The workshops that build forearm sockets keep asking us for a myoelectric right hand for adults. They'd buy it complete, snap it onto their own socket and fit it to the wearer. Figure on 100 a year. I want works cost under €4,000 a hand and no more than €20,000 of tooling in total.

Wearers want to pinch a coin, hold a key, make a fist and get round an 85 mm jar. A closed fist should squeeze with 120 N, and the hand should shut within 1.2 s. It has to carry a 10 kg bag, also with the forearm level, and take 100 N of leaning on the palm. If the battery dies it must keep its hold, and the other hand must be able to get it open. The wearer sets the wrist by hand: at least 150° of turn and 25° of bend each way. The hand must come off the socket easily, but never by accident. Expect kitchens, rain and pocket crumbs. Keep it to 480 g without battery, 260 mm from the coupling face to the straight fingertips, and 95 mm across the palm at the finger roots.

The socket side is fixed. It's the usual quick-disconnect ring in a 45 or 50 mm socket: 3 mm locking balls on a 33.6 mm circle, 5.8 mm from the coupling face, and a 31.3 mm crown with ten gaps 4 mm wide and 1.5 mm deep. The contact is a four-band coaxial plug that brings 12 V, ground and two electrode signals, one for open and one for close. Plan on 24 W; the contacts stand 3 A for a moment.

The designer's answer:

**What a day on the arm asks**

1. **The bag sizes the wrist.** 10 kg is 98 N. It hangs on the fingers about 132 mm beyond the wrist's bending pin, so a level forearm asks 98 × 0.132 = 13 N m. Leaning with 100 N asks less: 10.4 N m even at the finger roots, 104 mm from the pin.

2. **The fist sizes the drive.** 120 N from four fingers is 30 N each. I take it 23 mm beyond the middle joint, which is 0.7 N m there.

**Five digits on 24 watts**

3. **One motor, not five.** With a motor in each digit, each gets 4.8 W, and every hand needs five gearheads, bridges and position sensors. The cost aim speaks against that. One 22 mm planetary gear motor pulls cords instead. The price is that fingers cannot be commanded one by one.

4. **The motor stands upright in the palm.** Motor, backstop and drum make a stack 88 mm long. Laid across a 95 mm palm inside two 1.8 mm walls, it would leave less than 4 mm and block the cords. Upright, it leaves room for a cord carriage on each side.

5. **A differential shares the pull.** A plain bar that pulls all cords together stops when the first finger touches. Here a leader cord runs over two sliding carriages and on to the thumb. Each carriage pulls a second cord whose ends close two fingers, so all five digits feel nearly the same tension and wrap round the object.

6. **Drum and gear ratio.** In a fully bent middle joint the cord has an arm of 4.9 mm, so 30 N asks 30 × 23 / 4.9 = 141 N. With a quarter lost to friction, the drum must pull 188 N. At a pitch radius of 5.5 mm that is 1.03 N m; the motor gives 1.13 N m at 2 A, or 205 N. The leader takes in about 80 mm, which is 2.3 turns, or 1.0 s at 140 rpm. The 1 mm braided polyethylene cord breaks at 1,950 N.

**Keeping hold with a flat battery**

7. **A roller backstop, not a worm.** A self-locking worm wastes more than half the power, and the fist would fall below 70 N. Three sprung rollers wedge between a cam and a hardened ring when the cord pulls back. The wedge angle is 6.5°, so it locks from a friction of tan 3.25° = 0.057. To open, the motor's claw pushes the rollers free, with 3 A for about 50 ms.

8. **The ring can slip.** It sits in a tolerance ring that slips at 1.6 N m, give or take 15 percent. The lower limit, 1.36 N m, stays above the closing torque, so a grip holds. Prising the thumb open slips the ring and slackens the leader for every digit.

**Fingers and thumb**

9. **Fingers.** Each has two joints of 90° on 3 mm pins in bronze bushes. A return cord and a spring in the tip open it. The phalanges are nylon and the mounts 7075 aluminium. Each mount also swings 6.5° sideways against rubber, so a knock finds some give. The closing cord enters on that swing axis and does not pull the finger sideways.

10. **Thumb.** A second motor for its position would cost mass and money. The wearer pushes the thumb 2.4 mm toward the wrist, turns it and lets go. A spring then lifts a headed pin into one of three holes, for pinch, fist and key grip.

**A wrist to move by hand and to hold a bag**

11. **Bending.** A friction joint for 13 N m would be hard to move by hand. A sprung steel plate enters one of five slots, 15° apart, in an aluminium rocker. It must bear 13 / 0.0129 = 1,000 N over 15 × 2 mm, or 34 MPa. One tab frees the wrist; pushed harder, it latches it free, and a second tab locks it again.

12. **Turning and release.** Four sprung balls click in 18° steps. They leave the 45° flanks of their notches at about 26 N each, so they hold 4 × 26 N × 13.7 mm = 1.42 N m before friction. Stops stand at 165° each way. Only with a button under the cuff held in does the hand reach half a turn, where the locking balls let go.

**Frame, skin and wires**

13. **Frame.** One 7075 piece, mostly 9 mm thick, ties fingers, thumb and sheaves to the wrist. Only 1.2 mm of metal stands between the motor's bay and each carriage's bay.

14. **Skin.** Two nylon shells cover the upper palm. A silicone cover with folds closes the wrist, and a pleated boot closes the thumb's root.

15. **Electrics.** One board beside the motor carries the bridge, the current limit and the two electrode inputs. Four silicone wires pass the wrist behind its pin. No wire enters a finger.

**Making 100 a year**

- Frame, finger mounts, carriages, wrist base, rocker, bearing carrier, motor plate, thumb bracket and swivel: milled 7075, anodised. The plug's acetal ring, bronze keys and steel release button are milled too. Most inside corners have a 1.25 mm radius, so a small cutter can run round them.
- Plug body, drum, sheaves, rollers, ferrules and bushes: turned.
- Races, backstop and loaded pins: hardened, then ground where they run or fit.
- Phalanges, thumb core, ball cage and shells: sintered PA12. Nine injection moulds at about €4,000 would take €36,000, against €20,000 allowed. Pin holes are built 0.08 mm small and drilled.
- Pads, buffers, cover and boot: compression-moulded, since rubber needs moulds anyway.
- Lock plate, cover plate and rod keepers: laser-cut; only the lock plate is bent. Springs are coiled.
- Bought: gear motor, 684 bearings, balls, needle rollers, rods, knurled pins, dry bushes, tolerance ring, connector and screws.

**Assembly and service**

1. Press the bushes and pins into their pieces; bond the bushes that sit in nylon.
2. Build drum and backstop in the bearing carrier, and set them and the motor on the rocker.
3. Fit carriages, rods, springs and idlers to the frame, and screw the frame to the rocker.
4. Add thumb and fingers, thread the cords, and fit the board.
5. Build plug and wrist base, join the hand with the wrist pin, and connect the wires.
6. Close the shells, pull on the cover, and bond the thumb's boot.

Finger pads peel off for work on the return spring and its knot. The black ring on the plug is cut off and renewed when the bronze keys behind it wear.

**Against the brief**

- Socket coupling: built to the given sizes; to be tested in a socket.
- 480 g: missed. My estimate is 530 g, to be weighed. At least 50 g, and all that the turning lock and the glove add, must come out of the metal pieces, with their strength worked out anew. If it can't, would the workshops take a heavier hand?
- 260 mm long: met, 232.5 mm. 95 mm wide: met, 84 mm.
- 10 kg bag: the bending lock's slot bears its 13 N m, but the plate isn't shown to. With the palm up, the load bends the plate's 4 × 1.5 mm front bar into a 15.6 mm wide opening of the cover plate; that stress must be worked out before release. The hooked fingers are to be tested. Turning holds with a straight wrist and the bag near the hand's middle, 12 mm off the axis: 98 × 0.012 = 1.2 N m. Missed with the wrist bent 30°: the lever grows to 132 × sin 30° + 12 × cos 30° = 76 mm, 7.5 N m slips the ratchet, and the hand turns until the load hangs below the axis or a stop bears it. The plug needs a positive turning lock, worked out with a margin over 7.5 N m, which the other hand frees and which stays free until it is set again; it will cost room and grams.
- 100 N on the palm: not shown yet at the bending lock. It asks 10.4 N m, less than the bag's 13, but bends the plate the same way, so the same sum must settle it. More than 14 mm to the side of the axis, it can slip the ratchet. At the palm's edge, 45 mm out, that is 4.5 N m, which the same turning lock must bear. Shells and frame are to be tested.
- 120 N fist: to be tested with the glove on, whose drag comes off these sums. 205 N less a quarter leaves 154 N of cord, and 4 × 154 × 4.9 / 23 = 131 N fully bent. Round thick objects the arm is 3 mm, and the grip falls to 80 N.
- 1.2 s: to be tested; 1.0 s at rated speed, without the start.
- 85 mm jar: to be tested; I estimate an opening of 100 mm.
- Coin, key and fist: the thumb has a lock for each; to be tested.
- Turn and bend: met, 165° and 30° each way.
- Holding without power: the backstop does it; to be tested with grease. Opening by hand should take 60 to 75 N at the thumb; to be tested.
- Release from the socket: with the turning lock freed first, it takes the button and half a turn together, so a knock alone does not free the hand. How easily it comes off is to be tested.
- 24 W: missed as drawn, by the board's share. The controller holds closing to 2 A, where the motor alone draws 2 A × 12 V = 24 W, with nothing left for the board. It must hold the motor to 1.9 A while the fingers move: 22.8 W leaves 1.2 W for the board, which takes about 40 mA, or 0.5 W. Freeing the grip takes 3 A briefly, which is all that the contacts allow. A standing fist keeps 2 A and its 131 N, for the motor then draws only its losses: at its rated 0.9 N m, 140 rpm and 1.7 A these are 20.4 − 13.2 = 7.2 W, so at most 7.2 × (2 / 1.7)² = 10 W at 2 A.
- Rain and crumbs: missed at the finger joints, which have no seals. The palm is covered, but the joint between its shells has no seal either. A thin elastic glove over fingers and shells must keep both out; its drag on the joints has to be tested, and it adds mass and perhaps a mould. The cover's cuff stands open toward the socket, where rain runs in from the forearm; it must close on the plug's neck. Fixed there, the cover must grow by 26 × 0.52 = 14 mm on its far side when the wrist bends 30°, and folds that give so much have to be worked out.
- Cost and tooling: not costed. One motor, sintered nylon and bought pins serve them. Before release, pieces and assembly must be priced against €4,000 a hand, and the six rubber moulds, with any for the glove, against €20,000 in all.

I have yet to put the turning lock, the glove, the closed cuff, the 1.9 A limit and the lighter pieces into the model that follows. All five hold up its release; the lighter pieces no longer do if the workshops take a heavier hand.

design.py (build123d, millimetres) builds the pieces and their assembly, and ends with product, the parts list, where each made piece names the folder of its shop programs. Its other words: bodies: what moves as one, the first standing still; joins: how the copies of a body hold; joints: a tree, each at 0 in the pose drawn; after: joints that move first; stops: copies that meet at the end of a range; couples: gears, screws, belts and cables; followers: pushed along until they touch; springs: their two ends; cables: drawn only; order: each copy with the way it comes from, and how far; show: about six seconds of the product at work; stands: false if it is held, hung or bolted down; mounted: what a wall, door or bench holds; along: threaded on before the wire is fixed; bends: pressed aside as the other moves; part_of: the larger machine; limbs: a latch, tab or flap that bends as part of its piece; yearly: how many are made in a year; spec: the ratings, loads, sizes and flows of such a product; drives: what moves each axis; tools: tool points with their payload; harnesses: wires and cables with their ends, holds and runs, cut to length. Part 1 of 4:

FILE: design.py
"""Myoelectric right hand: one gear motor closes five digits through cords and a differential in the palm."""
import math
from bisect import bisect
from collections import namedtuple
from functools import cache
from itertools import accumulate

from build123d import *


# A hole from its mouth; kind: drill, pin (drilled, with a lead-in), ream, seat (bored), tap, flat (flat floor) or sink (countersunk for a screw of size d)
Bore = namedtuple("Bore", "at along d depth kind blind", defaults=("drill", False))
Spring = namedtuple("Spring", "wire outer coils free")
X, Y, Z = Vector(1, 0, 0), Vector(0, 1, 0), Vector(0, 0, 1)
UP = (Align.CENTER, Align.CENTER, Align.MIN)
PITCH = {2: 0.4, 2.5: 0.45, 3: 0.5, 4: 0.7}
CLEARANCE = {2: 2.2, 2.5: 2.7, 3: 3.2}
SINK, TAP_RUN_OUT = 2.24, 2  # ISO 10642 head in screw diameters; pitches drilled past a blind thread
PRESS, SLIP, RUN, BOND_GAP, PRINT_STOCK, LEAD_IN, CORNER = 0.02, 0.02, 0.03, 0.1, 0.08, 0.3, 1.25
CLIPS, CLIP_T, CLIP_PLAY, CLIP_LAND = {3: (2.3, 6), 4: (3.2, 7)}, 0.6, 0.05, 1  # DIN 6799: groove and outside, by the pin's size


def polar(radius, degrees, about=(0, 0)):
    return about[0] + radius * math.cos(math.radians(degrees)), about[1] + radius * math.sin(math.radians(degrees))


def turned(point, degrees, about=(0, 0)):
    return polar(math.hypot(*point), math.degrees(math.atan2(point[1], point[0])) + degrees, about)


# ---------------------------------------------------------------- plug: mates with the quick-disconnect ring of a 45 or 50 mm forearm socket
BALLS, BALL_D, BALL_CIRCLE, BALL_Z, BALL_POCKET, BALL_START = 20, 3, 33.6, 5.8, 3.2, 10
CAGE_D, CAGE_BORE, CAGE_Z = 35.4, 32.9, (1.8, 9.8)
CAGE_PLAY, CAGE_BARB = 0.2, 0.35
THRUST_D, THRUST_Z = 33.4, (7.35, 9.9)
LOCK_RING_D, LOCK_RING_Z, LOCK_LUG_D, LOCK_LUG_WIDTH, LOCK_LUGS, LOCK_LUG_START = 38, (10, 13.6), 40.4, 6, 4, -15
SCALLOPS, SCALLOP_D, SCALLOP_DEPTH = 30, 6.35, 0.3
SLEEVE_D, SLEEVE_BORE, SLEEVE_TOP, SLEEVE_SHOULDER = 29.3, 25.2, 17.3, 3.4
RACE_R, RACE_OFFSET, RACE_ANGLE, RACE_ARC = 1.65, 0.13, 45, (27, 69)  # 2,900 MPa under the payload's 16 N m
# Six greased keys, so spaced that all meet their notches only at half a turn. At every other click four or more bear: 60 MPa under the payload, 10 without
HANGER_KEY, HANGER_REACH, HANGER_Z, HANGER_ANGLES, KNOCK_OUT = (4.2, 2), (13.5, 17.6), 11.8, (9, 45, 99, 171, 225, 261), 1.5
RELEASE_DROP, RELEASE_RAMP, ROTATION_RANGE = 1.6, 40, 165
STOP_LUG_R, STOP_LUG_TOP = 11.45, 15.4
BUTTON_ANGLE, BUTTON_T, BUTTON_SLOT, BUTTON_FLOOR, BUTTON_STROKE, BUTTON_FACE = 126, 3.1, 3.2, 25.9, 1.15, 22  # under the cuff
BUTTON_TOE, BUTTON_TOE_Z, BUTTON_RELIEF, BUTTON_SPRING, BUTTON_SPRING_Z, BUTTON_SPRING_SEAT = (10.75, 12.4), 13.2, 0.9, Spring(0.3, 2.5, 7, 6.5), 23.6, 3.6
RATCHET_BALL, RATCHET_R, RATCHET_NOTCHES, RATCHET_DEPTH, RATCHET_SPRING = 4, 13.7, 20, 1.7, Spring(0.7, 3.9, 6, 10.6)
CROWN_D, CROWN_BORE, CROWN_TEETH, CROWN_GAP, CROWN_HEIGHT = 31.3, 27.6, 10, 4, 1.5
PLUG_D, PLUG_NECK_D, PLUG_STEP_Z, PLUG_TOP = 37, 35.4, 17, 28.4
NECK_LINE_Z, NECK_LINE, SPANNER_HOLE, SPANNER_ANGLE, BAND_NICK = 19, (0.5, 0.3), (1.5, 1.5), HANGER_ANGLES[-1], 0.3
SKIRT_D, SKIRT_SPIGOT_D, SKIRT_FOOT, PLUG_WEB, PLUG_PILOT, PLUG_POCKET_Y = 35.6, 31, 8.4, (20.5, 23.5), 22, (-11.8, 5)
SKIRT_BARB_D, SKIRT_BARB_HEIGHT, SKIRT_BARB_PLAY = 36.2, 0.7, 0.1  # the lock ring snaps over it
LOCK_RING_BORE, LOCK_RING_MOUTH = SKIRT_D - 4 * PRESS, 0.5
COAX_D, COAX_BOTTOM, COAX_THREAD, FINE_PITCH, COAX_BORE, COAX_PIN_Y, COAX_PIN_PITCH = 19, 3, 16, 1, (7, 16), 6.5, 1.5

# ---------------------------------------------------------------- flexion wrist
WRIST_Z, WRIST_RANGE, WRIST_LOCKS, WRIST_PIN = 40, 30, 5, 4
BASE_R, BASE_BACK, BASE_TOP, BASE_SPIGOT, COVER_PLATE = 21.5, 16, 32.9, 1, 2.28
BASE_SCREW_X, BASE_SCREW_Y, FRONT_SCREW_Y = 13, 8.5, -13.4
LUG_X, LUG_HALF, LUG_TOP = (10.7, 14), 5, 4
WINDOW_HALF, WINDOW_Y, GROMMET_Y, GROMMET_BORE, GROMMET_D, GROMMET_FLANGE = 7.8, (-14, 3.9), 7, 2.4, 4.5, 0.8
LOCK_T, LOCK_Z, LOCK_HALF, LOCK_EDGE, LOCK_WINDOW_BACK = 1.52, 32, 10.5, -11.9, 14.8
LOCK_FREE, LOCK_STROKE = 2.7, 4.5  # the plate leaves the slots after 2.4, and meets its catches after 2.8
TAB_KNEES, TAB_HALF, TAB_DROP, TAB_BEND = (-16.1, 18.1), 5, 8, 2.3
CATCH_Y, CATCH_WIDTH, CATCH_SLIT, CATCH_SWING = (1.5, 16.5), 1, 0.7, 1.9
BUMP, BUMP_Y, BUMP_FLANKS, CATCH_PIN, CATCH_PIN_Y = 0.65, 15.5, (35, 45), (1.5, 4), 11.8
LATCH_X, LATCH_SEAT, LATCH_SPRING = 6.3, 5, Spring(0.25, 2.5, 14, 15)
SECTOR_HALF, SECTOR_TOP_Y, SECTOR_R, SECTOR_SPAN, LOCK_SLOT, HUB_R = 7.5, -10, 16, (168, 254), 1.65, 4.5
HUB_GAP, HUB_GAP_FRONT, SECTOR_HOLE, SECTOR_HOLE_AT = 8, -4.8, 5.5, (-9, 38.5)
DECK_Z, DECK_HALF, DECK_Y = (45, 48), 22.5, (-7, 7)
WRIST_BUFFER_D, WRIST_BUFFER_AT, WRIST_BUFFER_STEM, WRIST_BUFFER_SQUEEZE = 5.6, (17.8, 5.5), 2.5, 0.4
LEG_SCREW_X, LEG_SCREW_Y, LEG_DOWEL_X, LEG_HEEL = 18.5, (0, 8.5), 12.5, (7, 5)  # 490 N on a screw under the payload, and 770 N at 20 N m

# ---------------------------------------------------------------- drive
DRIVE = (-3, 6)
MOTOR_D, GEARHEAD, MOTOR_CAN, ENCODER, MOTOR_PILOT = 22, 29, 31, 3, 1
MOTOR_SHAFT, MOTOR_FLAT, MOTOR_SHAFT_LENGTH, MOTOR_CIRCLE, MOTOR_Z = 4, 1.5, 4.8, 19, 70.4
MOTOR_SCREWS, MOTOR_SCREW_ROOM = [polar(MOTOR_CIRCLE / 2, a) for a in (30, 150, 270)], (6, 0.2)
STACK_D, STACK_BORE, STACK_CIRCLE, STACK_EAR, STACK_ANGLES = 24.2, 14, 27, 5.4, (40, 140, 300)  # clear of the frame's legs and the leader
STACK_SCREWS = [polar(STACK_CIRCLE / 2, a) for a in STACK_ANGLES]
BEARING_BORE, BEARING_RING, BEARING_D, BEARING_WIDTH, BEARING_LIP = 4, 5.6, 9, 4, 7.8  # 684
BEARING_SEAT, BEARING_FLOAT = BEARING_D - PRESS / 2, 0.25  # the upper bearing locates the shaft, and the lower one slides in its seat
DRUM_Z, DRUM_R, DRUM_FLANGE_D, DRUM_FLANGE, DRUM_HUB_D, DRUM_HUB, DRUM_HUB_TOP = (49.8, 56.8), 5.5, 13.2, 0.8, 5.4, 0.3, 57.5
DRUM_ANCHOR_R, DRUM_EYE_D, DRUM_EYE_DEPTH = 4.1, 4.4, 2.8
TOWER_TOP, RING_Z, CARRIER_TOP, CAM_Z, CLAW_Z = 57.8, (61.6, 66.6), 67.7, (61.7, 65.5), (65.6, 69.3)
RING_D, CUP_D, SLIP_TORQUE = 20, 21, 1.6  # the seats of the tolerance ring, and its N m
CAM_D, CAM_LOBES, CAM_STEP, CAM_FLAT_END, CAM_WALL, WEDGE = 13.6, 3, 1.6, 1.9, 55, 6.5  # the last two in degrees; the wedge locks from a friction of 0.057
ROLLER, ROLLER_SPRING, ROLLER_SPRING_X, ROLLER_SPRING_SEAT, PRONG_PLAY = (3, 3.8), Spring(0.2, 1.5, 5, 3.3), 4.8, 3.4, 0.5  # a roller meets the ring before its prong, even in a gap 0.07 too wide
ROLLER_AT = polar((STACK_BORE - ROLLER[0]) / 2, WEDGE)
CAM_FLAT = ROLLER_AT[0] - ROLLER[0] / 2
CORD_HEADING, FIRST_IDLER_REACH = 19, 16.7

# ---------------------------------------------------------------- frame and differential
CORD, RETURN_CORD = 1, 0.6
FRAME_HALF, MOTOR_BAY, MOTOR_BAY_TOP = 4.5, 11.8, 134
SHEAVE_R, SHEAVE_D, SHEAVE_WIDTH, SHEAVE_PLAY, GROOVE_R = 4.5, 10.2, 3, 0.1, 1.1
SHEAVE_BUSH, GUIDE_BUSH, WRIST_BUSH, SWIVEL_BUSH = (4, 5.5, 3), (3, 4.5, 3), (4, 5.5, 4), (6, 8, 10)
SHEAVE_SHANK, SHEAVE_HEAD = (3, 5), (6.2, 0.8)
CORD_Y = -FRAME_HALF - SHEAVE_PLAY - SHEAVE_WIDTH / 2
IDLERS = [(-17.3, 72.5), (11.5, 84)]
GUARD_GAP, GUARD_ANGLES, GUARD_POST_D, GUARD_POST_AT = 0.4, (250, 325), 3, (-4.6, -0.3, -4.4)  # they keep a slack leader in the idlers' grooves
BAYS, BAY_HALF, BAY_LENGTH = [(18.3, 132), (-24.3, 117.5)], 8.3, 35  # x and top: index with middle finger, ring with little finger
ROD, ROD_X, ROD_Y, ROD_SEAT = (3, 40), 4.9, 1, 3.6
CARRIAGE_HALF, CARRIAGE_GUIDE, CARRIAGE_LENGTH, CARRIAGE_TONGUE, CARRIAGE_BACK, CARRIAGE_PINS = 8, 10, 17, 2.5, 4.1, (3, 14)
CARRIAGE_SPRING = Spring(0.35, 4.6, 14, 30)
KEEPER, KEEPER_Y = (14, 4.6, 1.21), ROD_Y - ROD[0] / 2
FRAME_LEFT = [(-22, 59), (-28.5, 70), (-32.3, 75), (-34.2, 82), (-34.2, 108), (-39, 115), (-40.8, 123)]
FRAME_RIGHT = [(22, 59), (31.2, 68), (31.2, 127), (35.5, 134)]
FIN_FOOT, FIN_TIP = (-1, -4.3), [(-5, 147.8), (-5.7, 147.6)]  # between middle and ring finger
SHELL_SCREWS, SHELL_BOSS, SHELL_SCREW_Y = [(17.7, 141.7), (-36.3, 116.5), (-29.5, 75.3)], 6, 8
BOARD_X, BOARD_Z, BOARD_T, BOARD_CORNER, SPACER = (10, 31), (70, 122), 1, (3, 6.5), (2.2, 4, 3)
BOARD_SCREWS = [(28.7, 110), (12.3, 89.5), (28.7, 80)]
TIE_HOLE, LEAD_ANGLE = (12.5, 56), 22

# ---------------------------------------------------------------- fingers: z along the phalanx, -y toward the palm
# Rows: z, half width, palm side, back, fullness
Build = namedtuple("Build", "root neck distal seam anchor stub pins")
LARGE = Build((8.8, -8.6, 8.4, 3), (7.7, -7.8, 7.4, 3),
              [(-7, 8, -7.8, 7.4, 3), (8, 7.7, -7.7, 7.2, 3), (24, 7.1, -6.6, 6.5, 2.7), (32, 6.9, -6.3, 5.7, 2.5), (37, 6, -5.6, 4.2, 2.3), (40.4, 3.8, -4, 2, 2), (41.8, 0.8, -1.8, -0.5, 2)],
              24, 17.5, (4.6, 4.1, -0.5), (16, 14))
SMALL = Build((7.3, -8, 7.9, 3.4), (6.4, -7.2, 6.8, 3.4),
              [(-7, 6.6, -7.4, 6.9, 3.4), (8, 6.3, -7.4, 6.6, 3.4), (20, 5.7, -6.2, 6, 2.8), (27, 5.5, -5.5, 5.7, 2.5), (31.5, 4.9, -4.6, 5, 2.3), (34.5, 3, -2.9, 2.9, 2), (35.6, 0.7, -0.7, 0.6, 2)],
              20, 15.5, (3.8, 3.5, 0), (14, 12))
Finger = namedtuple("Finger", "name x z fan lean length bends build")
FINGERS = [Finger("index", 28.4, 143.7, 17, 5, 29, (21, 27), LARGE), Finger("middle", 7, 143.7, 11, 4.6, 32, (15, 15), LARGE),
           Finger("ring", -14.5, 142, 5, 2.1, 29, (15, 15), LARGE), Finger("little", -34.6, 129.3, -4, -1.8, 25, (15, 15), SMALL)]
FLEX, SPREAD = 90, 6.5
JOINT_PIN, JOINT_BUSH, THIN_PIN, CORD_PIN, STOP_PIN = 3, (4.5, 2.3), 1.5, 2, 2
TONGUE, FORK, ROLLER_SLOT, ROLLER_WIDTH, ROLLER_RIM = 8, 8.4, 3.3, 3, 0.5
TONGUE_PIN, EYE_PIN = [(THIN_PIN, length) for length in (TONGUE, 6)]
GUIDE_PIN, ANCHOR_PIN, MOUNT_PIN, SHORT_PIN = [(CORD_PIN, length) for length in (12, 10, TONGUE, 6)]
# Radius of closing and return cord, hub, stop pin, horn and outer cheek; palm side of the tongue; height of the hood's edge and of the fork's roof;
# guide roller before the axis, and cross pin after it
Joint = namedtuple("Joint", "cord back hub stop horn cheek front hood roof before after")
KNUCKLE = Joint(7, 3.8, 7.1, 8.5, 9.4, 6.2, 8.2, 10.6, 10, (-6.8, -9.1), (-5.6, 9.6))  # the return cord's short arm makes the knuckle bend first
MIDDLE = Joint(3, 2.8, 3.6, 5, 5.7, 5.6, 6.2, 3, 6.9, (-1.1, -8), (-4.2, 7.8))
GUIDE_ROLLER_R, GUIDE_ROLLER_D, KNUCKLE_TRACK, KNUCKLE_GROOVE_R = 3, 6.4, 2.1, 0.8
# The straight finger lies on the mount's horn with its stop pin and with a shoulder of its own: 100 N on the fingertip gives 28 MPa in the nylon
MOUNT_HORN, HORN_ROOM = [(KNUCKLE.hub, 5), (5.5, 9.5), (3, 12.1), (0, 12.5)], 13.1
MOUNT_HEIGHT, MOUNT_SLOT_Z, MOUNT_SHOULDER, MOUNT_WAIST, MOUNT_CORE, MOUNT_BOSS = 15, -7.8, -11.4, 4, 3, 2.1
RETURN_ANCHOR = (5, -8.2)
FOOT_T, FOOT_HALF, FOOT_DROP, FOOT_SOLE = 4, 5.5, 3, 2
EAR_WIDTH, EAR_TOP, EAR_Y, EAR_PAD = 9, 3, (-4, 5.8), (11.4, 6.5, 4)  # 100 N on one fingertip gives 430 MPa in the back ear
SPREAD_HEAD, SPREAD_FLAT, SPREAD_EYE, SPREAD_EYE_Y = (5, 3.8), 1.9, 1.5, -5.8  # the cord crosses the spread axis, and so has no arm about it
EYE_FLARE = 4  # the polished eye opens both ways on this radius, so that the cord meets no edge up to 28 degrees
SEAT_DROP = -turned((-FOOT_HALF, -FOOT_DROP), SPREAD)[1]
BUFFER, BUFFER_X, BUFFER_POCKET, BUFFER_SQUEEZE = (3, 3.5), 2.5, 3.4, 0.35
SHOULDER_GAP, WINDOW_TOP, DISTAL_BEVEL_TOP, CHANNEL_Y, ANCHOR_Y = 0.7, 12.3, 4, (-5.2, 4.8), -4.1
DIMPLE_D, DIMPLE_AT = 1, (1.5, -6.8, 15.5)
HEEL_Y = (2, 7.5)  # the distal cheeks' heels stand on the proximal shoulder when the finger is straight
STUB_TOP, WELL_PLAY, WELL_AT, WELL_TILT = 23.4, 0.4, (2.2, 7.9), 4  # the stub's top is measured up the well
PAD_BARB, PAD_BARB_Z = 0.6, (2.5, 4.5)  # above the seam; the pad snaps over it, and peels off for work on spring and knot
FINGER_SPRING, FINGER_SPRING_OPEN = Spring(0.5, 4.7, 17, 29.6), 22.2  # preset; 3.2 to 7.7 N and 320 to 770 MPa; its preload lifts three times the finger's weight
FERRULE_HEAD, FERRULE_NOSE, FERRULE_BORE, KNOT_ROOM = 1, 2, 0.8, (3.5, 2)

# ---------------------------------------------------------------- thumb: places are a reach from the swivel's axis and a height
THUMB_HEADING, SWIVEL_LOCKS, SWIVEL_END, THUMB_RANGE = 32, (-45, 0, 25), 45, (-34, 26)  # locks for pinch, fist and key grip
SWIVEL_AT = (BAYS[0][0] + SHEAVE_R, CORD_Y)  # the leader runs down this axis
THUMB_PLANE = Pos(*SWIVEL_AT) * Rot(Z=THUMB_HEADING)
BRACKET_Z, BRACKET_HALF, BRACKET_FRONT, BRACKET_R, BRACKET_SCREW_X, QUADRANT_R, QUADRANT_T = (67, 77), 8.3, 0.6, 5.5, 6.2, 14.7, 3
SWIVEL_Z, SWIVEL_SHANK, SWIVEL_HEAD, SWIVEL_SHEAVE_Z, SWIVEL_WEB = (79.4, 86.2), (5.5, 6.8), (9, 1), 92, 15
SWIVEL_BOSS = 9.4  # pressed on with 100 MPa and cross-pinned; a grip rocks it with 75 MPa, and 100 N on the thumb with 230
SWIVEL_SPRING, SWIVEL_SPRING_SEAT = Spring(0.7, 7.7, 2.5, 9.2), 72.6
INDEX_REACH, INDEX_SHANK, INDEX_HEAD, INDEX_SLOT, INDEX_HOLE = 10.5, (3.5, SWIVEL_Z[1] - SWIVEL_Z[0]), (4.9, 2), 3.7, 5
THUMB_JOINT, THUMB_STOP_PIN = KNUCKLE._replace(cord=4, hub=6.6, stop=9, horn=10, roof=11), 3
THUMB_HORN = (20, 70)  # degrees past each stop at which the back of its horn leaves the tip and meets the hub
THUMB_HINGE, THUMB_LEAN, THUMB_ANCHOR, THUMB_RETURN_ANCHOR = (21, 86), 28, (5.5, 15), (16.8, 81.2)
THUMB_STEM, THUMB_WELL, THUMB_SPRING, THUMB_SPRING_OPEN = (16.4, -7.5, 8.6, 33), (12.4, 37), Spring(0.9, 7, 11, 25), 19
# Rings: reach, offset across, z, rise of the ring's axis, half width, half height
THENAR_RINGS = [(6, -0.5, 95, 4, 15, 19), (15.5, 0, 95, 10, 20, 24), (23, 0, 97.5, 17, 18.5, 21.5),
                (29.5, 0, 104, 25, 16, 19), (34.5, 0, 111, 33, 13, 16)]
THENAR_FOLD_DEPTH = 1.4
# A pleat runs inward from a fold's crease, nearly to the core: ring, how far behind it, and half width and height of its root below and at the web.
# Unfolded, the skin is longer than its span all round and in every place of the thumb: 66 mm over 50 on the outer flank, wide open in the pinch lock.
PLEATS = [(2, 0, (9.9, -17.6), (8.9, 9.1)), (3, 0, (10, -13), (6.2, 11.5)), (4, 1.5, (7, -11), (6.8, 10.9))]
PLEAT_CORNER, PLEAT_GAP, PLEAT_WALL = 4, 0.6, 0.6
BOOT_LAP = 3  # a collar of the cover stands that high inside the boot's root, so that their bond works in shear
THENAR_WALL, THUMB_CORE_WALL, THUMB_NECK = 0.8, 2.5, (11, 12, 22)
TIP_SEAM_RING, TIP_SEAM_SPAN, TIP_SEAM_DEPTH = 5, (-0.3, 0.3), 0.35
THUMB_RINGS = [(34.4, 0, 110.9, 33, 11.45, 14.45), (36.6, 0, 115, 39, 11.6, 14), (39.5, 0, 121, 48, 10.7, 12), (42.5, 0, 128, 60, 10, 10.5), (44.5, 0, 135, 70, 9.9, 9.9),
               (45.5, -0.8, 144, 76, 9.6, 9), (47.5, -0.3, 151, 72, 8, 7.3), (50.5, 0.3, 156.5, 66, 6, 5), (52.3, 0.6, 159.3, 64, 3.8, 3), (52.9, 0.7, 160.4, 64, 1, 0.8)]

# ---------------------------------------------------------------- shells and cover
# z, left, right, depth of the palm side at heel, hollow and thumb, depth of the back, swell of the thumb's ball, fullness
PALM_ROWS = [(12, -25, 29.5, 26, 26, 26, 26, 0, 2.1), (29, -25.5, 29.5, 26, 26, 26, 26, 0, 2.1), (45, -27.5, 30.5, 26, 26, 26, 25.5, 0, 2.2),
             (57, -28.5, 30.5, 25, 24.5, 25, 24.5, 0, 2.4), (67, -32, 32.5, 25.5, 24, 26, 23.5, 2, 2.5), (77, -35.5, 35.5, 25, 22.5, 27, 22.5, 6, 2.6),
             (87, -37.5, 38, 23, 19.5, 27, 22, 8.5, 2.8), (99, -39.5, 39, 20.5, 16, 25, 21.5, 8.5, 3), (111, -41, 39.5, 18, 14, 22, 21, 5, 3),
             (123, -43.2, 39.5, 16.5, 14.5, 18, 20.5, 1, 3), (136, -44.5, 39.5, 15, 15.5, 15, 19.5, 0, 3), (146, -44.5, 39.5, 11, 13, 12.5, 17, 0, 3),
             (160, -43, 39, 9, 9.5, 9.5, 13, 0, 3)]
SWELL = {13: 0.65, 14: 1, 15: 0.95, 16: 1, 17: 1, 18: 0.7, 19: 0.35, 20: 0.1}  # its share at each of the 24 points round a section
CUFF_EDGE, WRIST_GROOVE, WRIST_PITCH, WRIST_GROOVES, WRIST_FOLD_DEPTH, WRIST_SLOPE = 19.5, 32, 7.6, 4, (1.3, 2.4), 5
SHELL_WALL, COVER_WALL, COVER_PLAY, SEAM_GAP = 1.8, 1.3, 0.1, 0.3
LEDGE_WALL, LEDGE_WIDTH, LEDGE_ROOT, BEAD, BEAD_WIDTH = 1, 4.5, 4.2, 0.7, 2.2  # the shells run on under the cover's edge, whose bead snaps into a groove
SHELL_LIP, TUCK, TUCK_SQUEEZE = 0.9, 2.5, 0.2  # the bead runs on as a tongue, squeezed under a lip of the shells, and so cannot lift out of its groove
BACK_LEDGE = [(-3, 72), (8, 81), (17, 88), (20, 118), (28, 131), (50, 131), (50, 72)]  # x, z: the root of the back shell's ledge
APRON = [(7.3, 67), (7.3, 75.5), (4.7, 78), (4.7, 132), (22, 132), (22, 67)]  # y, z: here the back shell runs on under the cover, round the board's edge
SPLIT_Y, LAP, LAP_WALL = 1.5, 1.5, 0.8
FRONT_RIM = [(-50, 138), (-44, 136), (-37, 133.6), (-30, 134.5), (-25, 139), (-19, 143), (-5, 144.5), (12, 145), (28, 145), (36, 146.5), (45, 151)]
BACK_RIM = [(-50, 131), (-44, 136), (-36, 142), (-26, 146), (-10, 149.5), (10, 152), (28, 152), (36, 150), (45, 144)]
SEAM_Z, RIM_ROUND, BACK_RIB = 67.5, 0.9, (1.2, 150.5)  # the rib's width and top
PALM_SEAM = [(-17, SEAM_Z), (-13, 68.3), (-7.5, 72), (-2.5, 81), (-1.3, 96), (0.8, 111), (7, 124), (16, 134), (28, 139.5), (39, 139), (52, 135)]
BACK_SEAM = [(-8, 146), (3, 135), (10, 118), (12, 98), (14, 80), (19, 70), (27, 66)]  # y, z
# The palm shell's shield keeps the cover off the index and middle fingers' carriage; two rails prop it on the frame
SHIELD, SHIELD_Y, SHIELD_RAILS, SHIELD_RAIL_Z = [(7, 101), (30, 101), (30, 135), (11, 135), (-1, 118), (-1, 111)], (-10.4, -9.2), (9.2, 29), (103, 126)
SHIELD_POST_D, SHIELD_POSTS = 3, [(2.5, 113), (8, 123.5), (16.5, 132.5)]


# ---------------------------------------------------------------- features
def outline(points, plane=Plane.XY, radius=0):
    with BuildSketch(plane) as sketch:
        with BuildLine():
            Polyline(*points, close=True)
        make_face()
        if radius:
            fillet(sketch.vertices(), radius)
    return sketch.sketch


def span(u, v):
    return [(u[0], v[0]), (u[1], v[0]), (u[1], v[1]), (u[0], v[1])]


def both(half, about=0):
    return about - half, about + half


def prism(points, axis, ends, mode=Mode.ADD, radius=0):
    """Extrudes an outline between two places on an axis: points are (y, z) along X, (x, z) along Y, (x, y) along Z."""
    plane = Plane.YZ.offset(ends[0]) if axis == X else Plane.XZ.offset(-ends[0]) if axis == Y else Plane.XY.offset(ends[0])
    return extrude(outline(points, plane, radius), ends[1] - ends[0], dir=axis, mode=mode)


def post(at, along, d, length, mode=Mode.ADD):
    with Locations(Plane(at, z_dir=along)):
        Cylinder(d / 2, length, align=UP, mode=mode)


def bore(holes):
    for at, along, d, depth, kind, blind in holes:
        post(at, along, CLEARANCE[d] if kind == "sink" else d, depth, Mode.SUBTRACT)
        if kind == "tap" and blind:
            post(at, along, d - PITCH[d], depth + TAP_RUN_OUT * PITCH[d], Mode.SUBTRACT)
        if kind in ("sink", "ream", "seat", "pin"):
            flare = (SINK - 1) * d / 2 if kind == "sink" else LEAD_IN
            with Locations(Plane(at, z_dir=along)):
                Cone(d / 2 + flare, d / 2 - 0.1, flare + 0.1, align=UP, mode=Mode.SUBTRACT)


def pilots(holes):
    """Holes in sintered nylon are built small, and drilled to size."""
    bore(hole._replace(d=hole.d - PRINT_STOCK) for hole in holes)


def revolved(profile, holes=()):
    """A round piece from its half section (radius, z)."""
    with BuildPart() as piece:
        revolve(outline(profile, Plane.XZ), Axis.Z)
        bore(holes)
    return piece.part


def ring_profile(inner, outer, ends, edge=0.0, mouth=0.0):
    (low, high), a, b = ends, inner / 2, outer / 2
    return list(dict.fromkeys([(a + mouth, low), (b - edge, low), (b, low + edge), (b, high - edge), (b - edge, high), (a + mouth, high), (a, high - mouth), (a, low + mouth)]))


def clip_groove(face):
    """The ends of the groove for a clip that lies on a face at -face."""
    return -face - CLIP_T - CLIP_PLAY, -face


def below(curve, lift=0.0):
    """The face under a smooth curve that runs on level to both sides, moved square to itself by lift."""
    ways = [(Vector(b) - Vector(a)).normalized() for a, b in zip([curve[0], *curve], [*curve[1:], curve[-1]])]
    points = [(u - lift * way.Y, v + lift * way.X) for (u, v), way in zip(curve, ways)]
    with BuildSketch() as sketch:
        with BuildLine():
            Spline(*points)
            Polyline(points[-1], (90, points[-1][1]), (90, CUFF_EDGE), (-90, CUFF_EDGE), (-90, points[0][1]), points[0])
        make_face()
    return sketch.sketch


# ---------------------------------------------------------------- sculpted bodies
def blend(rows, at):
    """The row at that first value, on smooth curves through the rows."""
    k = min(max(bisect([r[0] for r in rows], at) - 1, 0), len(rows) - 2)
    before, a, b, after = rows[max(k - 1, 0)], rows[k], rows[k + 1], rows[min(k + 2, len(rows) - 1)]
    h = b[0] - a[0]
    t = (at - a[0]) / h
    return [(1 + 2 * t) * (1 - t) ** 2 * q + t * (1 - t) ** 2 * h * (r - p) / (b[0] - before[0])
            + t * t * (3 - 2 * t) * r + t * t * (t - 1) * h * (s - q) / (after[0] - a[0]) for p, q, r, s in zip(before, a, b, after)][1:]


def evenly(rows, count, columns):
    """Rows at even steps over the surface, whose length is measured in those columns."""
    run = [0, *accumulate(math.hypot(*(b[c] - a[c] for c in columns)) for a, b in zip(rows, rows[1:]))]
    return [blend([(s, *row) for s, row in zip(run, rows)], run[-1] * k / (count - 1)) for k in range(count)]


def oval(fullness, count=16):
    """Points round a unit superellipse, from its back."""
    return [(c / r, s / r) for k in range(count) for c, s in [polar(1, 90 + 360 * k / count)] for r in [(abs(c) ** fullness + abs(s) ** fullness) ** (1 / fullness)]]


def closed(points):
    return Wire([Edge.make_spline([Vector(p) for p in points], periodic=True, parameters=list(range(len(points) + 1)))])


def banded(section, bands):
    """One solid, lofted band by band through the section at each station."""
    sides = [face for band in bands for face in Shell.make_loft([section(at) for at in band]).faces()]
    return Solid(Shell([*sides, Face(section(bands[0][0])), Face(section(bands[-1][-1]))])).fix()


def stations(start, end, steps):
    return [start + (end - start) * k / steps for k in range(steps + 1)]


def fold_depth(pitches):
    """1 in each groove of a bellows, 0 on the crest between."""
    return abs(math.cos(math.pi * pitches)) ** 3


def palm_section(z, wall, fold):
    left, right, heel, hollow, ball, back, swell, fullness = blend(PALM_ROWS, z)
    slope = math.tan(math.radians(WRIST_SLOPE))
    points = []
    for k, (u, v) in enumerate(oval(fullness, 24)):
        front = hollow + ((ball if u > 0 else heel) - hollow) * math.sin(min(abs(u) / 0.75, 1) * math.pi / 2) ** 2
        grow = swell * SWELL.get(k, 0) - wall
        y = v * ((back if v > 0 else front) + grow - fold * WRIST_FOLD_DEPTH[1])
        points.append(((left + right) / 2 + u * ((right - left) / 2 + grow - fold * WRIST_FOLD_DEPTH[0]), y, z - slope * y))
    return closed(points)


@cache
def palm_body(wall=0.0):
    """Wrist and palm as one body, or the room inside a wall, which is never thicker than the cover's in the folds."""
    grooves = [WRIST_GROOVE + k * WRIST_PITCH for k in range(WRIST_GROOVES)]
    low, high = grooves[0] - WRIST_PITCH / 2, grooves[-1] + WRIST_PITCH / 2

    def section(z):
        return palm_section(z, min(wall, COVER_WALL + max(z - grooves[-1], 0) / 2), fold_depth((z - WRIST_GROOVE) / WRIST_PITCH) * (low < z < high))

    folds = [stations(a, b, 6) for a, b in zip(grooves, grooves[1:])]
    return banded(section, [stations(PALM_ROWS[0][0], low, 2), stations(low, grooves[0], 3), *folds, stations(grooves[-1], high, 3), stations(high, PALM_ROWS[-1][0], 7)])


def ring_plane(ring):
    reach, across, z, rise = ring[:4]
    return Plane(THUMB_PLANE * Pos(across, -reach, z) * Rot(X=90 - rise))


def thumb_section(ring, wall=0.0, ahead=0.0):
    plane = ring_plane(ring)
    return closed([plane.from_local_coords((u * (ring[4] - wall), v * (ring[5] - wall), ahead)) for u, v in oval(2, 12)])


@cache
def thenar_body(wall=0.0):
    """The folds round the thumb's root, or the room inside them, which runs past both ends."""
    rings, last = [(k, *ring) for k, ring in enumerate(THENAR_RINGS)], len(THENAR_RINGS) - 1

    def section(at):
        return thumb_section(blend(rings, at), wall + THENAR_FOLD_DEPTH * fold_depth(at), wall / 8 * (2 * at / last - 1))

    return banded(section, [stations(k, k + 1, 6) for k in range(last)])


@cache
def thumb_body(wall=0.0):
    """The thumb beyond the folds, or the core inside its sleeve."""
    rings = evenly(THUMB_RINGS[:-1] if wall else THUMB_RINGS, 12, (0, 2, 4))
    return Solid.make_loft([thumb_section(ring, wall, -wall / 4) for ring in rings])


def finger_body(rows):
    return Solid.make_loft([closed([(u * half, (front + back) / 2 + v * (back - front) / 2, z) for u, v in oval(fullness)]) for z, half, front, back, fullness in rows])


# ---------------------------------------------------------------- cords
def taut(stops):
    """A cord drawn over (centre, radius) in turn; it turns left round a positive radius. Gives its length, and its heading to each next stop."""
    legs = [(b[0] - a[0], b[1] - a[1], rb - ra) for (a, ra), (b, rb) in zip(stops, stops[1:])]
    headings = [math.atan2(dy, dx) - math.asin(dr / math.hypot(dx, dy)) for dx, dy, dr in legs]
    for k, (_, radius) in enumerate(stops[1:-1], 1):
        side = math.copysign(1, radius)
        headings[k] = headings[k - 1] + side * ((side * (headings[k] - headings[k - 1]) + 1) % math.tau - 1)
    arcs = sum(radius * (b - a) for (_, radius), a, b in zip(stops[1:], headings, headings[1:]))
    return arcs + sum(math.sqrt(dx * dx + dy * dy - dr * dr) for dx, dy, dr in legs), [math.degrees(h) for h in headings]


def finger_stops(length, knuckle, middle, anchor):
    """The closing cord's way through a finger, in the mount's y and z, with the link that carries each stop. It lifts off a joint's roller from about 45 degrees."""
    axis, pin = turned((0, length), knuckle), (CORD_PIN + CORD) / 2
    stops = {((SPREAD_EYE_Y, -MOUNT_HEIGHT), 0): "mount", (KNUCKLE.before, GUIDE_ROLLER_R): "mount", ((0, 0), -KNUCKLE.cord): "mount",
             (turned(KNUCKLE.after, knuckle), pin): "proximal", (turned(MIDDLE.before, knuckle, axis), GUIDE_ROLLER_R): "proximal", (axis, -MIDDLE.cord): "proximal",
             **{(turned(at, knuckle + middle, axis), r): "distal" for at, r in ((MIDDLE.after, pin), ((ANCHOR_Y, anchor), pin), ((ANCHOR_Y + 1, anchor - 4), 0))}}
    while True:
        headings = taut(list(stops))[1]
        wrap, stop = min(((b - a) * stop[1], stop) for stop, a, b in zip(list(stops)[1:], headings, headings[1:]))
        if wrap >= 0:
            return stops
        del stops[stop]


def thumb_stops(closing):
    """The leader's way down the swivel's axis into the thumb."""
    hinge, lean = (-THUMB_HINGE[0], THUMB_HINGE[1]), THUMB_LEAN - closing
    return [((0, SWIVEL_SHEAVE_Z + 6), 0), ((-SHEAVE_R, SWIVEL_SHEAVE_Z), -SHEAVE_R), (turned(THUMB_ANCHOR, lean, hinge), (CORD_PIN + CORD) / 2),
            (turned((THUMB_ANCHOR[0] + 2.5, THUMB_ANCHOR[1] - 3), lean, hinge), 0)]


def finger_take_up(knuckle, middle):
    length, anchor = FINGERS[0].length, LARGE.anchor
    return taut(list(finger_stops(length, 0, 0, anchor)))[0] - taut(list(finger_stops(length, knuckle, middle, anchor)))[0]


def return_take_up(knuckle, middle=0):
    return KNUCKLE.back * math.radians(knuckle) + MIDDLE.back * math.radians(middle)


CARRIAGE_STROKE = finger_take_up(FLEX, FLEX)
CARRIAGE_DRAWN = sum(finger_take_up(*finger.bends) for finger in FINGERS[:2]) / 2
CARRIAGE_SPRING_LENGTH = BAY_LENGTH - CARRIAGE_GUIDE - CARRIAGE_DRAWN
FINGER_SPRING_LENGTHS = [FINGER_SPRING_OPEN - return_take_up(*finger.bends) for finger in FINGERS]
THUMB_SPRING_LENGTH = THUMB_SPRING_OPEN - return_take_up(-THUMB_RANGE[0])
ROLLER_SPRING_LENGTH = ROLLER_SPRING_SEAT + ROLLER_AT[1] - ROLLER[0] / 2
RATCHET_BALL_Z = SLEEVE_TOP - RATCHET_DEPTH + RATCHET_BALL / math.sqrt(2)
RATCHET_SEAT = math.sqrt((RATCHET_BALL / 2) ** 2 - (RATCHET_SPRING.outer / 2 - RATCHET_SPRING.wire) ** 2)  # the ball sinks into the spring's end coil
RATCHET_SPRING_LENGTH = PLUG_TOP - RATCHET_BALL_Z - RATCHET_SEAT
BUTTON_SPRING_LENGTH = BUTTON_SPRING_SEAT + BUTTON_STROKE
LATCH_LENGTH, LATCH_Z = LOCK_WINDOW_BACK - LATCH_SEAT, BASE_TOP - LATCH_SPRING.outer / 2 - 0.05
SWIVEL_SPRING_LENGTH, SWIVEL_PUSH, BARREL_FOOT = SWIVEL_Z[0] - SWIVEL_SPRING_SEAT, SWIVEL_Z[0] - BRACKET_Z[1], SWIVEL_SPRING_SEAT - SWIVEL_BUSH[2]

# ---------------------------------------------------------------- places
ALONG_X, TO_BACK, TO_PALM, DOWN = Rot(Y=90), Rot(X=-90), Rot(X=90), Rot(X=180)
SEATS = [Pos(finger.x, 0, finger.z) * Rot(Z=-finger.fan) for finger in FINGERS]
SPREAD_PINS = [seat * Pos(0, EAR_Y[0]) * TO_PALM for seat in SEATS]
MOUNTS = [seat * Rot(Y=-finger.lean) * Pos(0, 0, MOUNT_HEIGHT) for seat, finger in zip(SEATS, FINGERS)]
PROXIMALS = [mount * Rot(X=finger.bends[0]) for mount, finger in zip(MOUNTS, FINGERS)]
TONGUES = [proximal * Pos(0, 0, finger.length) for proximal, finger in zip(PROXIMALS, FINGERS)]
DISTALS = [tongue * Rot(X=finger.bends[1]) for tongue, finger in zip(TONGUES, FINGERS)]
WELL = Pos(0, *WELL_AT) * Rot(X=WELL_TILT)
BUFFERS = [seat * Pos(x, 0, round(x * math.tan(math.radians(finger.lean)), 1) - FOOT_DROP - BUFFER[1] + BUFFER_SQUEEZE)
           for seat, finger in zip(SEATS, FINGERS) for x in both(BUFFER_X)]
THUMB_AXIS = THUMB_PLANE * Pos(0, -THUMB_HINGE[0], THUMB_HINGE[1])
THUMB = THUMB_AXIS * Rot(X=THUMB_LEAN)
THUMB_RETURN_Y = -THUMB_JOINT.back
WELLS = [*(distal * WELL for distal in DISTALS), THUMB * Pos(0, THUMB_RETURN_Y, THUMB_WELL[0])]
FERRULES = [well * Pos(0, 0, length) for well, length in zip(WELLS, [*FINGER_SPRING_LENGTHS, THUMB_SPRING_LENGTH])]
SWIVEL_SHEAVE = THUMB_PLANE * Pos(0, -SHEAVE_R, SWIVEL_SHEAVE_Z) * ALONG_X
SWIVEL_RANGE = [SWIVEL_LOCKS[0] - math.degrees((INDEX_HOLE - INDEX_SLOT) / 2 / INDEX_REACH), SWIVEL_END]
BUTTON = Rot(Z=BUTTON_ANGLE)
BUTTON_SEAT = BUTTON * Pos(PLUG_NECK_D / 2 - BUTTON_SPRING_SEAT, 0, BUTTON_SPRING_Z) * ALONG_X
STACK = Pos(*DRIVE)
CORD_START = STACK * Rot(Z=CORD_HEADING) * Pos(0, -DRUM_R, sum(DRUM_Z) / 2)
FIRST_IDLER = CORD_START * Pos(-FIRST_IDLER_REACH, 0, SHEAVE_R)
CARRIAGES = [Pos(x, 0, top - CARRIAGE_DRAWN) for x, top in BAYS]
SHEAVES = [FIRST_IDLER * TO_PALM, *(Pos(x, CORD_Y, z) * TO_PALM for x, z in IDLERS),
           *(carriage * Pos(0, CORD_Y, -z) * TO_PALM for carriage in CARRIAGES for z in CARRIAGE_PINS)]
GUARDS = [polar((SHEAVE_D + CORD_PIN) / 2 + GUARD_GAP, angle, idler) for angle, idler in zip(GUARD_ANGLES, IDLERS)]
KEEPERS = [(x, z) for x, top in BAYS for z in both((BAY_LENGTH + KEEPER[1]) / 2 + 0.1, top - BAY_LENGTH / 2)]
LOBES = [Rot(Z=360 * k / CAM_LOBES) for k in range(CAM_LOBES)]
BOARD = Pos(sum(BOARD_X) / 2, FRAME_HALF + SPACER[2], sum(BOARD_Z) / 2) * TO_BACK


# ---------------------------------------------------------------- plug
def race(side):
    """Centre, inner and outer end of the groove below (-1) or above (1) the balls."""
    centre = polar(RACE_OFFSET, -side * RACE_ANGLE, (BALL_CIRCLE / 2, BALL_Z))
    return centre, *(polar(RACE_R, 180 - side * angle, centre) for angle in RACE_ARC)


LOWER_RACE, UPPER_RACE = race(-1), race(1)
GUIDE_R, SPIGOT_SEAT_R = SLEEVE_D / 2 + RUN, (SKIRT_SPIGOT_D - 2 * PRESS) / 2
BASE_SCREWS = [(x, y) for x in both(BASE_SCREW_X) for y in both(BASE_SCREW_Y)]
BALL_PLACES = [polar(BALL_CIRCLE / 2, BALL_START + 360 * k / BALLS) for k in range(BALLS)]
RATCHET_PLACES = [polar(RATCHET_R, angle) for side in (0, 180) for angle in both(360 / RATCHET_NOTCHES, side)]
HANGER_ROOT, RELEASE_FLOOR = HANGER_REACH[0] - 0.1, HANGER_REACH[0] - 0.05
HANGER_GROOVE = (HANGER_Z - HANGER_KEY[1] / 2 - 0.2, HANGER_Z + HANGER_KEY[1] / 2)
HANGER_WINDOW = [size + RUN for size in HANGER_KEY]
SLEEVE_FOOT = [(CROWN_D / 2 - LEAD_IN, 0), (CROWN_D / 2, LEAD_IN), (CROWN_D / 2, SLEEVE_SHOULDER), (LOWER_RACE[2][0], SLEEVE_SHOULDER)]
SLEEVE_STEM = [LOWER_RACE[2], LOWER_RACE[1], (SLEEVE_D / 2, LOWER_RACE[1][1]), (SLEEVE_D / 2, SLEEVE_TOP - LEAD_IN), (SLEEVE_D / 2 - LEAD_IN, SLEEVE_TOP)]
SLEEVE_INSIDE = [(SLEEVE_BORE / 2, SLEEVE_TOP), (SLEEVE_BORE / 2, STOP_LUG_TOP), (STOP_LUG_R, STOP_LUG_TOP), (STOP_LUG_R, HANGER_Z),
                 (SLEEVE_BORE / 2, LOCK_RING_Z[0]), (CROWN_BORE / 2, SKIRT_FOOT), (CROWN_BORE / 2, 0)]
KNOCK_OUT_HOLE = Bore((0, -HANGER_ROOT, HANGER_Z), Y, KNOCK_OUT, 1)  # worn keys are pushed out through it
THRUST_SHOULDER, THRUST_NECK_R = SKIRT_FOOT - 0.05, THRUST_D / 2 - CAGE_BARB - CAGE_PLAY
THRUST_NOSE = [(GUIDE_R, UPPER_RACE[1][1]), *UPPER_RACE[1:], (CAGE_BORE / 2, THRUST_Z[0]), (THRUST_D / 2, THRUST_Z[0] + LEAD_IN), (THRUST_D / 2, THRUST_SHOULDER)]
THRUST_NECK = [(THRUST_NECK_R, THRUST_SHOULDER), (THRUST_NECK_R, THRUST_Z[1])]
THRUST_SEAT = [(SPIGOT_SEAT_R + LEAD_IN, THRUST_Z[1]), (SPIGOT_SEAT_R, THRUST_Z[1] - LEAD_IN), (SPIGOT_SEAT_R, SKIRT_FOOT), (GUIDE_R, SKIRT_FOOT)]
SKIRT_SEAT_Z = (LOCK_RING_Z[0] + SKIRT_BARB_HEIGHT, LOCK_RING_Z[1])
SKIRT_NOSE = [(SKIRT_SPIGOT_D / 2, SKIRT_FOOT), (SKIRT_SPIGOT_D / 2, LOCK_RING_Z[0]), (SKIRT_D / 2 - SKIRT_BARB_PLAY, LOCK_RING_Z[0]), (SKIRT_BARB_D / 2, SKIRT_SEAT_Z[0])]
PLUG_SKIRT = [*SKIRT_NOSE, *((SKIRT_D / 2, z) for z in SKIRT_SEAT_Z), (PLUG_D / 2, LOCK_RING_Z[1])]
PLUG_NECK = [(PLUG_D / 2, PLUG_STEP_Z - LEAD_IN), (PLUG_D / 2 - LEAD_IN, PLUG_STEP_Z), (PLUG_NECK_D / 2, PLUG_STEP_Z), (PLUG_NECK_D / 2, PLUG_TOP)]
PLUG_MOUTH = [(PLUG_PILOT / 2 + LEAD_IN, PLUG_TOP), (PLUG_PILOT / 2, PLUG_TOP - LEAD_IN), (PLUG_PILOT / 2, PLUG_WEB[1])]
PLUG_SOCKET = [(PLUG_PILOT / 2, PLUG_WEB[0]), (PLUG_PILOT / 2, SLEEVE_TOP + 0.15), (GUIDE_R, SLEEVE_TOP + 0.15), (GUIDE_R, SKIRT_FOOT + LEAD_IN), (GUIDE_R + LEAD_IN, SKIRT_FOOT)]
PLUG_FLAT, PLUG_FLAT_FOOT = TAB_KNEES[1] + TAB_BEND - LOCK_STROKE, LOCK_Z - LOCK_T - TAB_DROP  # it stops the lock plate's back tab
PLUG_HOLES = [*(Bore((x, y, PLUG_TOP), -Z, 2, 4.5, "tap", True) for x, y in BASE_SCREWS),
              *(Bore((x, y, PLUG_TOP), -Z, RATCHET_BALL + 0.1, PLUG_TOP - SLEEVE_TOP + RELEASE_DROP + 1, "flat", True) for x, y in RATCHET_PLACES)]
PLUG_SIDE_HOLES = [Bore((*polar(PLUG_NECK_D / 2, angle), z), Vector(polar(-1, angle)), *size, "drill", True)
                   for angle, z, size in ((SPANNER_ANGLE, NECK_LINE_Z, SPANNER_HOLE), (BUTTON_ANGLE, BUTTON_SPRING_Z, (BUTTON_SPRING.outer + 0.1, BUTTON_SPRING_SEAT)))]
BUTTON_WAY, TOE_WAY = [[turned(p, BUTTON_ANGLE) for p in span((BUTTON_TOE[1] - BUTTON_SLOT, end), both(BUTTON_SLOT / 2))] for end in (BUTTON_FACE, BUTTON_TOE[1])]


def race_groove(centre):
    with Locations((0, 0, centre[1])):
        Torus(centre[0], RACE_R, mode=Mode.SUBTRACT)


def stop_lug():
    """The plan of the sleeve's lug: each flank lies flat on the release button at one end of the range."""
    flanks = [[turned((r, side * BUTTON_T / 2), BUTTON_ANGLE + side * ROTATION_RANGE) for r in (COAX_D / 2, SLEEVE_D / 2)] for side in both(1)]
    return flanks[0] + flanks[1][::-1]

def make_race_sleeve():
    """Its crown keys into the socket. It hangs on the keys and holds the balls out; at half a turn it drops, and the balls can go in between the races."""
    (length, height), ramp = HANGER_KEY, math.radians(RELEASE_RAMP)
    roof, half = HANGER_GROOVE[1] + RELEASE_DROP, (length - height + height * math.tan(ramp / 2)) / 2
    with BuildPart() as sleeve:
        revolve(outline(SLEEVE_FOOT + SLEEVE_STEM + SLEEVE_INSIDE, Plane.XZ), Axis.Z)
        race_groove(LOWER_RACE[0])
        with BuildSketch():
            Circle(SLEEVE_BORE / 2)
            add(outline(stop_lug()), mode=Mode.SUBTRACT)
        extrude(amount=SLEEVE_TOP, mode=Mode.SUBTRACT)
        revolve(outline(span((HANGER_ROOT, SLEEVE_D), HANGER_GROOVE), Plane.XZ), Axis.Z, mode=Mode.SUBTRACT)
        with BuildSketch(*[Plane.YZ.rotated((0, 0, angle + 180)).offset(RELEASE_FLOOR) for angle in HANGER_ANGLES]) as notch:
            add(outline([(half, roof), (-half, roof), *((y, HANGER_Z) for y in both(half + (roof - HANGER_Z) / math.tan(ramp)))]))
            fillet(notch.vertices().group_by(Axis.Y)[-1], height / 2)
        extrude(amount=SLEEVE_D / 2 - HANGER_ROOT, mode=Mode.SUBTRACT)
        with Locations((0, 0, SLEEVE_TOP)), PolarLocations(RATCHET_R, RATCHET_NOTCHES):
            Box(RATCHET_BALL, RATCHET_DEPTH * math.sqrt(2), RATCHET_DEPTH * math.sqrt(2), rotation=(45, 0, 0), mode=Mode.SUBTRACT)
        with PolarLocations(CROWN_D / 2, CROWN_TEETH):
            Box(CROWN_D / 4, CROWN_GAP, CROWN_HEIGHT, align=UP, mode=Mode.SUBTRACT)
        bore([KNOCK_OUT_HOLE])
    return sleeve.part


def make_ball_cage():
    """The dropping sleeve draws its lip down until its barb hangs on the thrust ring: it then holds the balls level with the gap between the races."""
    (low, high), outer, inner, collar_r = CAGE_Z, CAGE_D / 2, CAGE_BORE / 2, THRUST_D / 2 + CAGE_PLAY
    lip_r, lip_z, step = CROWN_D / 2 + CAGE_PLAY, SLEEVE_SHOULDER - RELEASE_DROP / 2, THRUST_Z[0] - CAGE_PLAY
    barb_r, barb_z = THRUST_D / 2 - CAGE_BARB, SKIRT_FOOT + RELEASE_DROP / 2
    with BuildPart() as cage:
        revolve(outline([(lip_r, low), (outer, low), (outer, high), (THRUST_D / 2, high), (barb_r, barb_z + 0.1), (barb_r, barb_z), (collar_r, barb_z),
                         (collar_r, step), (inner, step), (inner, lip_z), (lip_r, lip_z)], Plane.XZ), Axis.Z)
        with BuildPart(mode=Mode.PRIVATE) as pocket:
            with BuildSketch(Plane.XZ):
                with Locations((0, BALL_Z)):
                    Circle(BALL_POCKET / 2)
                    Rectangle(BALL_POCKET, BALL_POCKET / 2, align=(Align.CENTER, Align.MIN))
                split(bisect_by=Plane.YZ)
            revolve(axis=Axis.Z)
        with PolarLocations(BALL_CIRCLE / 2, BALLS, BALL_START):
            add(pocket.part, mode=Mode.SUBTRACT)
    return cage.part


def make_thrust_ring():
    with BuildPart() as ring:
        revolve(outline(THRUST_NOSE + THRUST_NECK + THRUST_SEAT, Plane.XZ), Axis.Z)
        race_groove(UPPER_RACE[0])
    return ring.part


def make_lock_ring():
    """It also keeps the hanger keys in their windows. It goes on warm over the skirt's barb, which holds it when heat or creep has eased its fit."""
    with BuildPart() as ring:
        with BuildSketch(Plane.XY.offset(LOCK_RING_Z[0])) as plan:
            with PolarLocations(LOCK_RING_D / 2, LOCK_LUGS, LOCK_LUG_START):
                Rectangle(LOCK_LUG_WIDTH, LOCK_LUG_WIDTH)
            Circle(LOCK_LUG_D / 2, mode=Mode.INTERSECT)
            Circle(LOCK_RING_D / 2)
            fillet(plan.vertices().filter_by(lambda v: abs(math.hypot(v.X, v.Y) - LOCK_RING_D / 2) < 0.01 and abs(v.Y) > 0.01), CORNER)
            Circle(LOCK_RING_BORE / 2, mode=Mode.SUBTRACT)
        extrude(amount=LOCK_RING_Z[1] - LOCK_RING_Z[0])
        chamfer(ring.faces().sort_by(Axis.Z)[-1].inner_wires()[0].edges(), LOCK_RING_MOUTH)
        post((0, 0, LOCK_RING_Z[0]), Z, SKIRT_BARB_D + SKIRT_BARB_PLAY, SKIRT_BARB_HEIGHT + SKIRT_BARB_PLAY, Mode.SUBTRACT)
        with Locations((0, 0, LOCK_RING_Z[1] - SCALLOP_DEPTH + SCALLOP_D / 2)), PolarLocations(LOCK_RING_D / 2, SCALLOPS):
            Cylinder(SCALLOP_D / 2, LOCK_LUG_D - SKIRT_D, rotation=(0, 90, 0), mode=Mode.SUBTRACT)
    return ring.part


def make_hanger_key():
    with BuildPart() as key:
        with BuildSketch():
            SlotOverall(*HANGER_KEY)
        extrude(amount=HANGER_REACH[1] - HANGER_REACH[0])
    return key.part


def make_plug_body():
    width, depth = NECK_LINE
    with BuildPart() as body:
        revolve(outline([*PLUG_SKIRT, *PLUG_NECK, *PLUG_MOUTH, *((COAX_THREAD / 2, z) for z in PLUG_WEB[::-1]), *PLUG_SOCKET], Plane.XZ), Axis.Z)
        revolve(outline(span((PLUG_NECK_D / 2 - depth, PLUG_D), both(width / 2, NECK_LINE_Z)), Plane.XZ), Axis.Z, mode=Mode.SUBTRACT)
        prism([turned((PLUG_D / 2 + x, y), SPANNER_ANGLE) for x, y in ((-BAND_NICK, 0), (0, -BAND_NICK), (0, BAND_NICK))], Z, (LOCK_RING_Z[1], PLUG_STEP_Z), Mode.SUBTRACT)
        prism(span(both(WINDOW_HALF), PLUG_POCKET_Y), Z, (PLUG_WEB[1], PLUG_TOP), Mode.SUBTRACT, CORNER)
        prism(span(both(PLUG_D / 2), (PLUG_FLAT, PLUG_D)), Z, (PLUG_FLAT_FOOT, PLUG_TOP), Mode.SUBTRACT)
        prism(BUTTON_WAY, Z, (BUTTON_FLOOR, PLUG_TOP), Mode.SUBTRACT)
        prism(TOE_WAY, Z, (SLEEVE_TOP, PLUG_TOP), Mode.SUBTRACT)
        with BuildSketch(*[Plane.YZ.rotated((0, 0, angle)).offset(HANGER_ROOT) for angle in HANGER_ANGLES]):
            with Locations((0, HANGER_Z)):
                SlotOverall(*HANGER_WINDOW)
        extrude(amount=PLUG_D / 2 - HANGER_ROOT, mode=Mode.SUBTRACT)
        bore(PLUG_HOLES + PLUG_SIDE_HOLES)
    return body.part


def make_release_button():
    """Its toe meets the sleeve's lug at both ends of the wrist's turn. Pressed through the cuff with 3 N, it lets the lug pass to the release."""
    (inner, outer), back, under, top, foot = BUTTON_TOE, PLUG_NECK_D / 2 + BUTTON_STROKE, BUTTON_FLOOR + 0.05, PLUG_TOP - 0.05, BUTTON_SPRING_Z - BUTTON_T / 2
    with BuildPart() as button:
        with BuildSketch(Plane.XZ) as side:
            add(outline([(inner, BUTTON_TOE_Z), (outer, BUTTON_TOE_Z), (outer, under), (back, under), (back, foot), (BUTTON_FACE, foot), (BUTTON_FACE, top), (inner, top)]))
            fillet(side.vertices().group_by(Axis.X)[-1], CORNER)
            with Locations(polar(BUTTON_RELIEF - 0.05, -45, (outer, under)), polar(BUTTON_RELIEF - 0.05, -135, (back, under))):
                Circle(BUTTON_RELIEF, mode=Mode.SUBTRACT)
        extrude(amount=BUTTON_T / 2, both=True)
    return button.part


def make_coaxial_connector():
    return revolved([(0, COAX_BOTTOM), (COAX_D / 2, COAX_BOTTOM), (COAX_D / 2, PLUG_WEB[0]), *((COAX_THREAD / 2, z) for z in PLUG_WEB), (0, PLUG_WEB[1])],
                    [Bore((0, 0, COAX_BOTTOM), Z, *COAX_BORE)])


# ---------------------------------------------------------------- flexion wrist
SLIDEWAY, COVER_TOP, HUB_HALF = LOCK_Z - LOCK_T / 2, BASE_TOP + COVER_PLATE, LUG_X[0] - 0.1
WRIST_PIN_GROOVE = clip_groove(LUG_X[1])
WRIST_PIN_PROFILE = ring_profile(0, WRIST_PIN - SLIP, both(CLIP_LAND - WRIST_PIN_GROOVE[0]), LEAD_IN)
FRONT_SCREWS = [(x, FRONT_SCREW_Y) for x in both(BASE_SCREW_X)]
CATCH_PINS = [(x, CATCH_PIN_Y) for x in both(LUG_X[0] + CATCH_PIN[0] / 2)]
WRIST_BUFFERS = [(x, y) for x in both(WRIST_BUFFER_AT[0]) for y in both(WRIST_BUFFER_AT[1])]
BASE_HOLES = [*(Bore((x, y, BASE_TOP), -Z, CLEARANCE[2], BASE_TOP - PLUG_TOP) for x, y in BASE_SCREWS),
              *(Bore((x, y, BASE_TOP), -Z, 2, BASE_TOP - PLUG_TOP, "tap") for x, y in FRONT_SCREWS),
              *(Bore((x, y, PLUG_TOP), Z, CATCH_PIN[0], SLIDEWAY - PLUG_TOP, "pin") for x, y in CATCH_PINS),
              Bore((0, GROMMET_Y, SLIDEWAY), -Z, GROMMET_D, SLIDEWAY - PLUG_TOP),
              Bore((LUG_X[1], 0, WRIST_Z), -X, WRIST_PIN, 2 * LUG_X[1], "ream")]
COVER_PLATE_HOLES = [*(Bore((x, y, COVER_TOP), -Z, 2, COVER_PLATE, "sink") for x, y in BASE_SCREWS + FRONT_SCREWS),
                     *(Bore((x, y, COVER_TOP), -Z, WRIST_BUFFER_STEM, COVER_PLATE, "pin") for x, y in WRIST_BUFFERS)]
DOWEL_SEAT = Bore((LEG_DOWEL_X, 0, DECK_Z[1]), -Z, 2, DECK_Z[1] - DECK_Z[0], "ream")
LEG_SCREWS = [(x, y) for x in both(LEG_SCREW_X) for y in LEG_SCREW_Y]
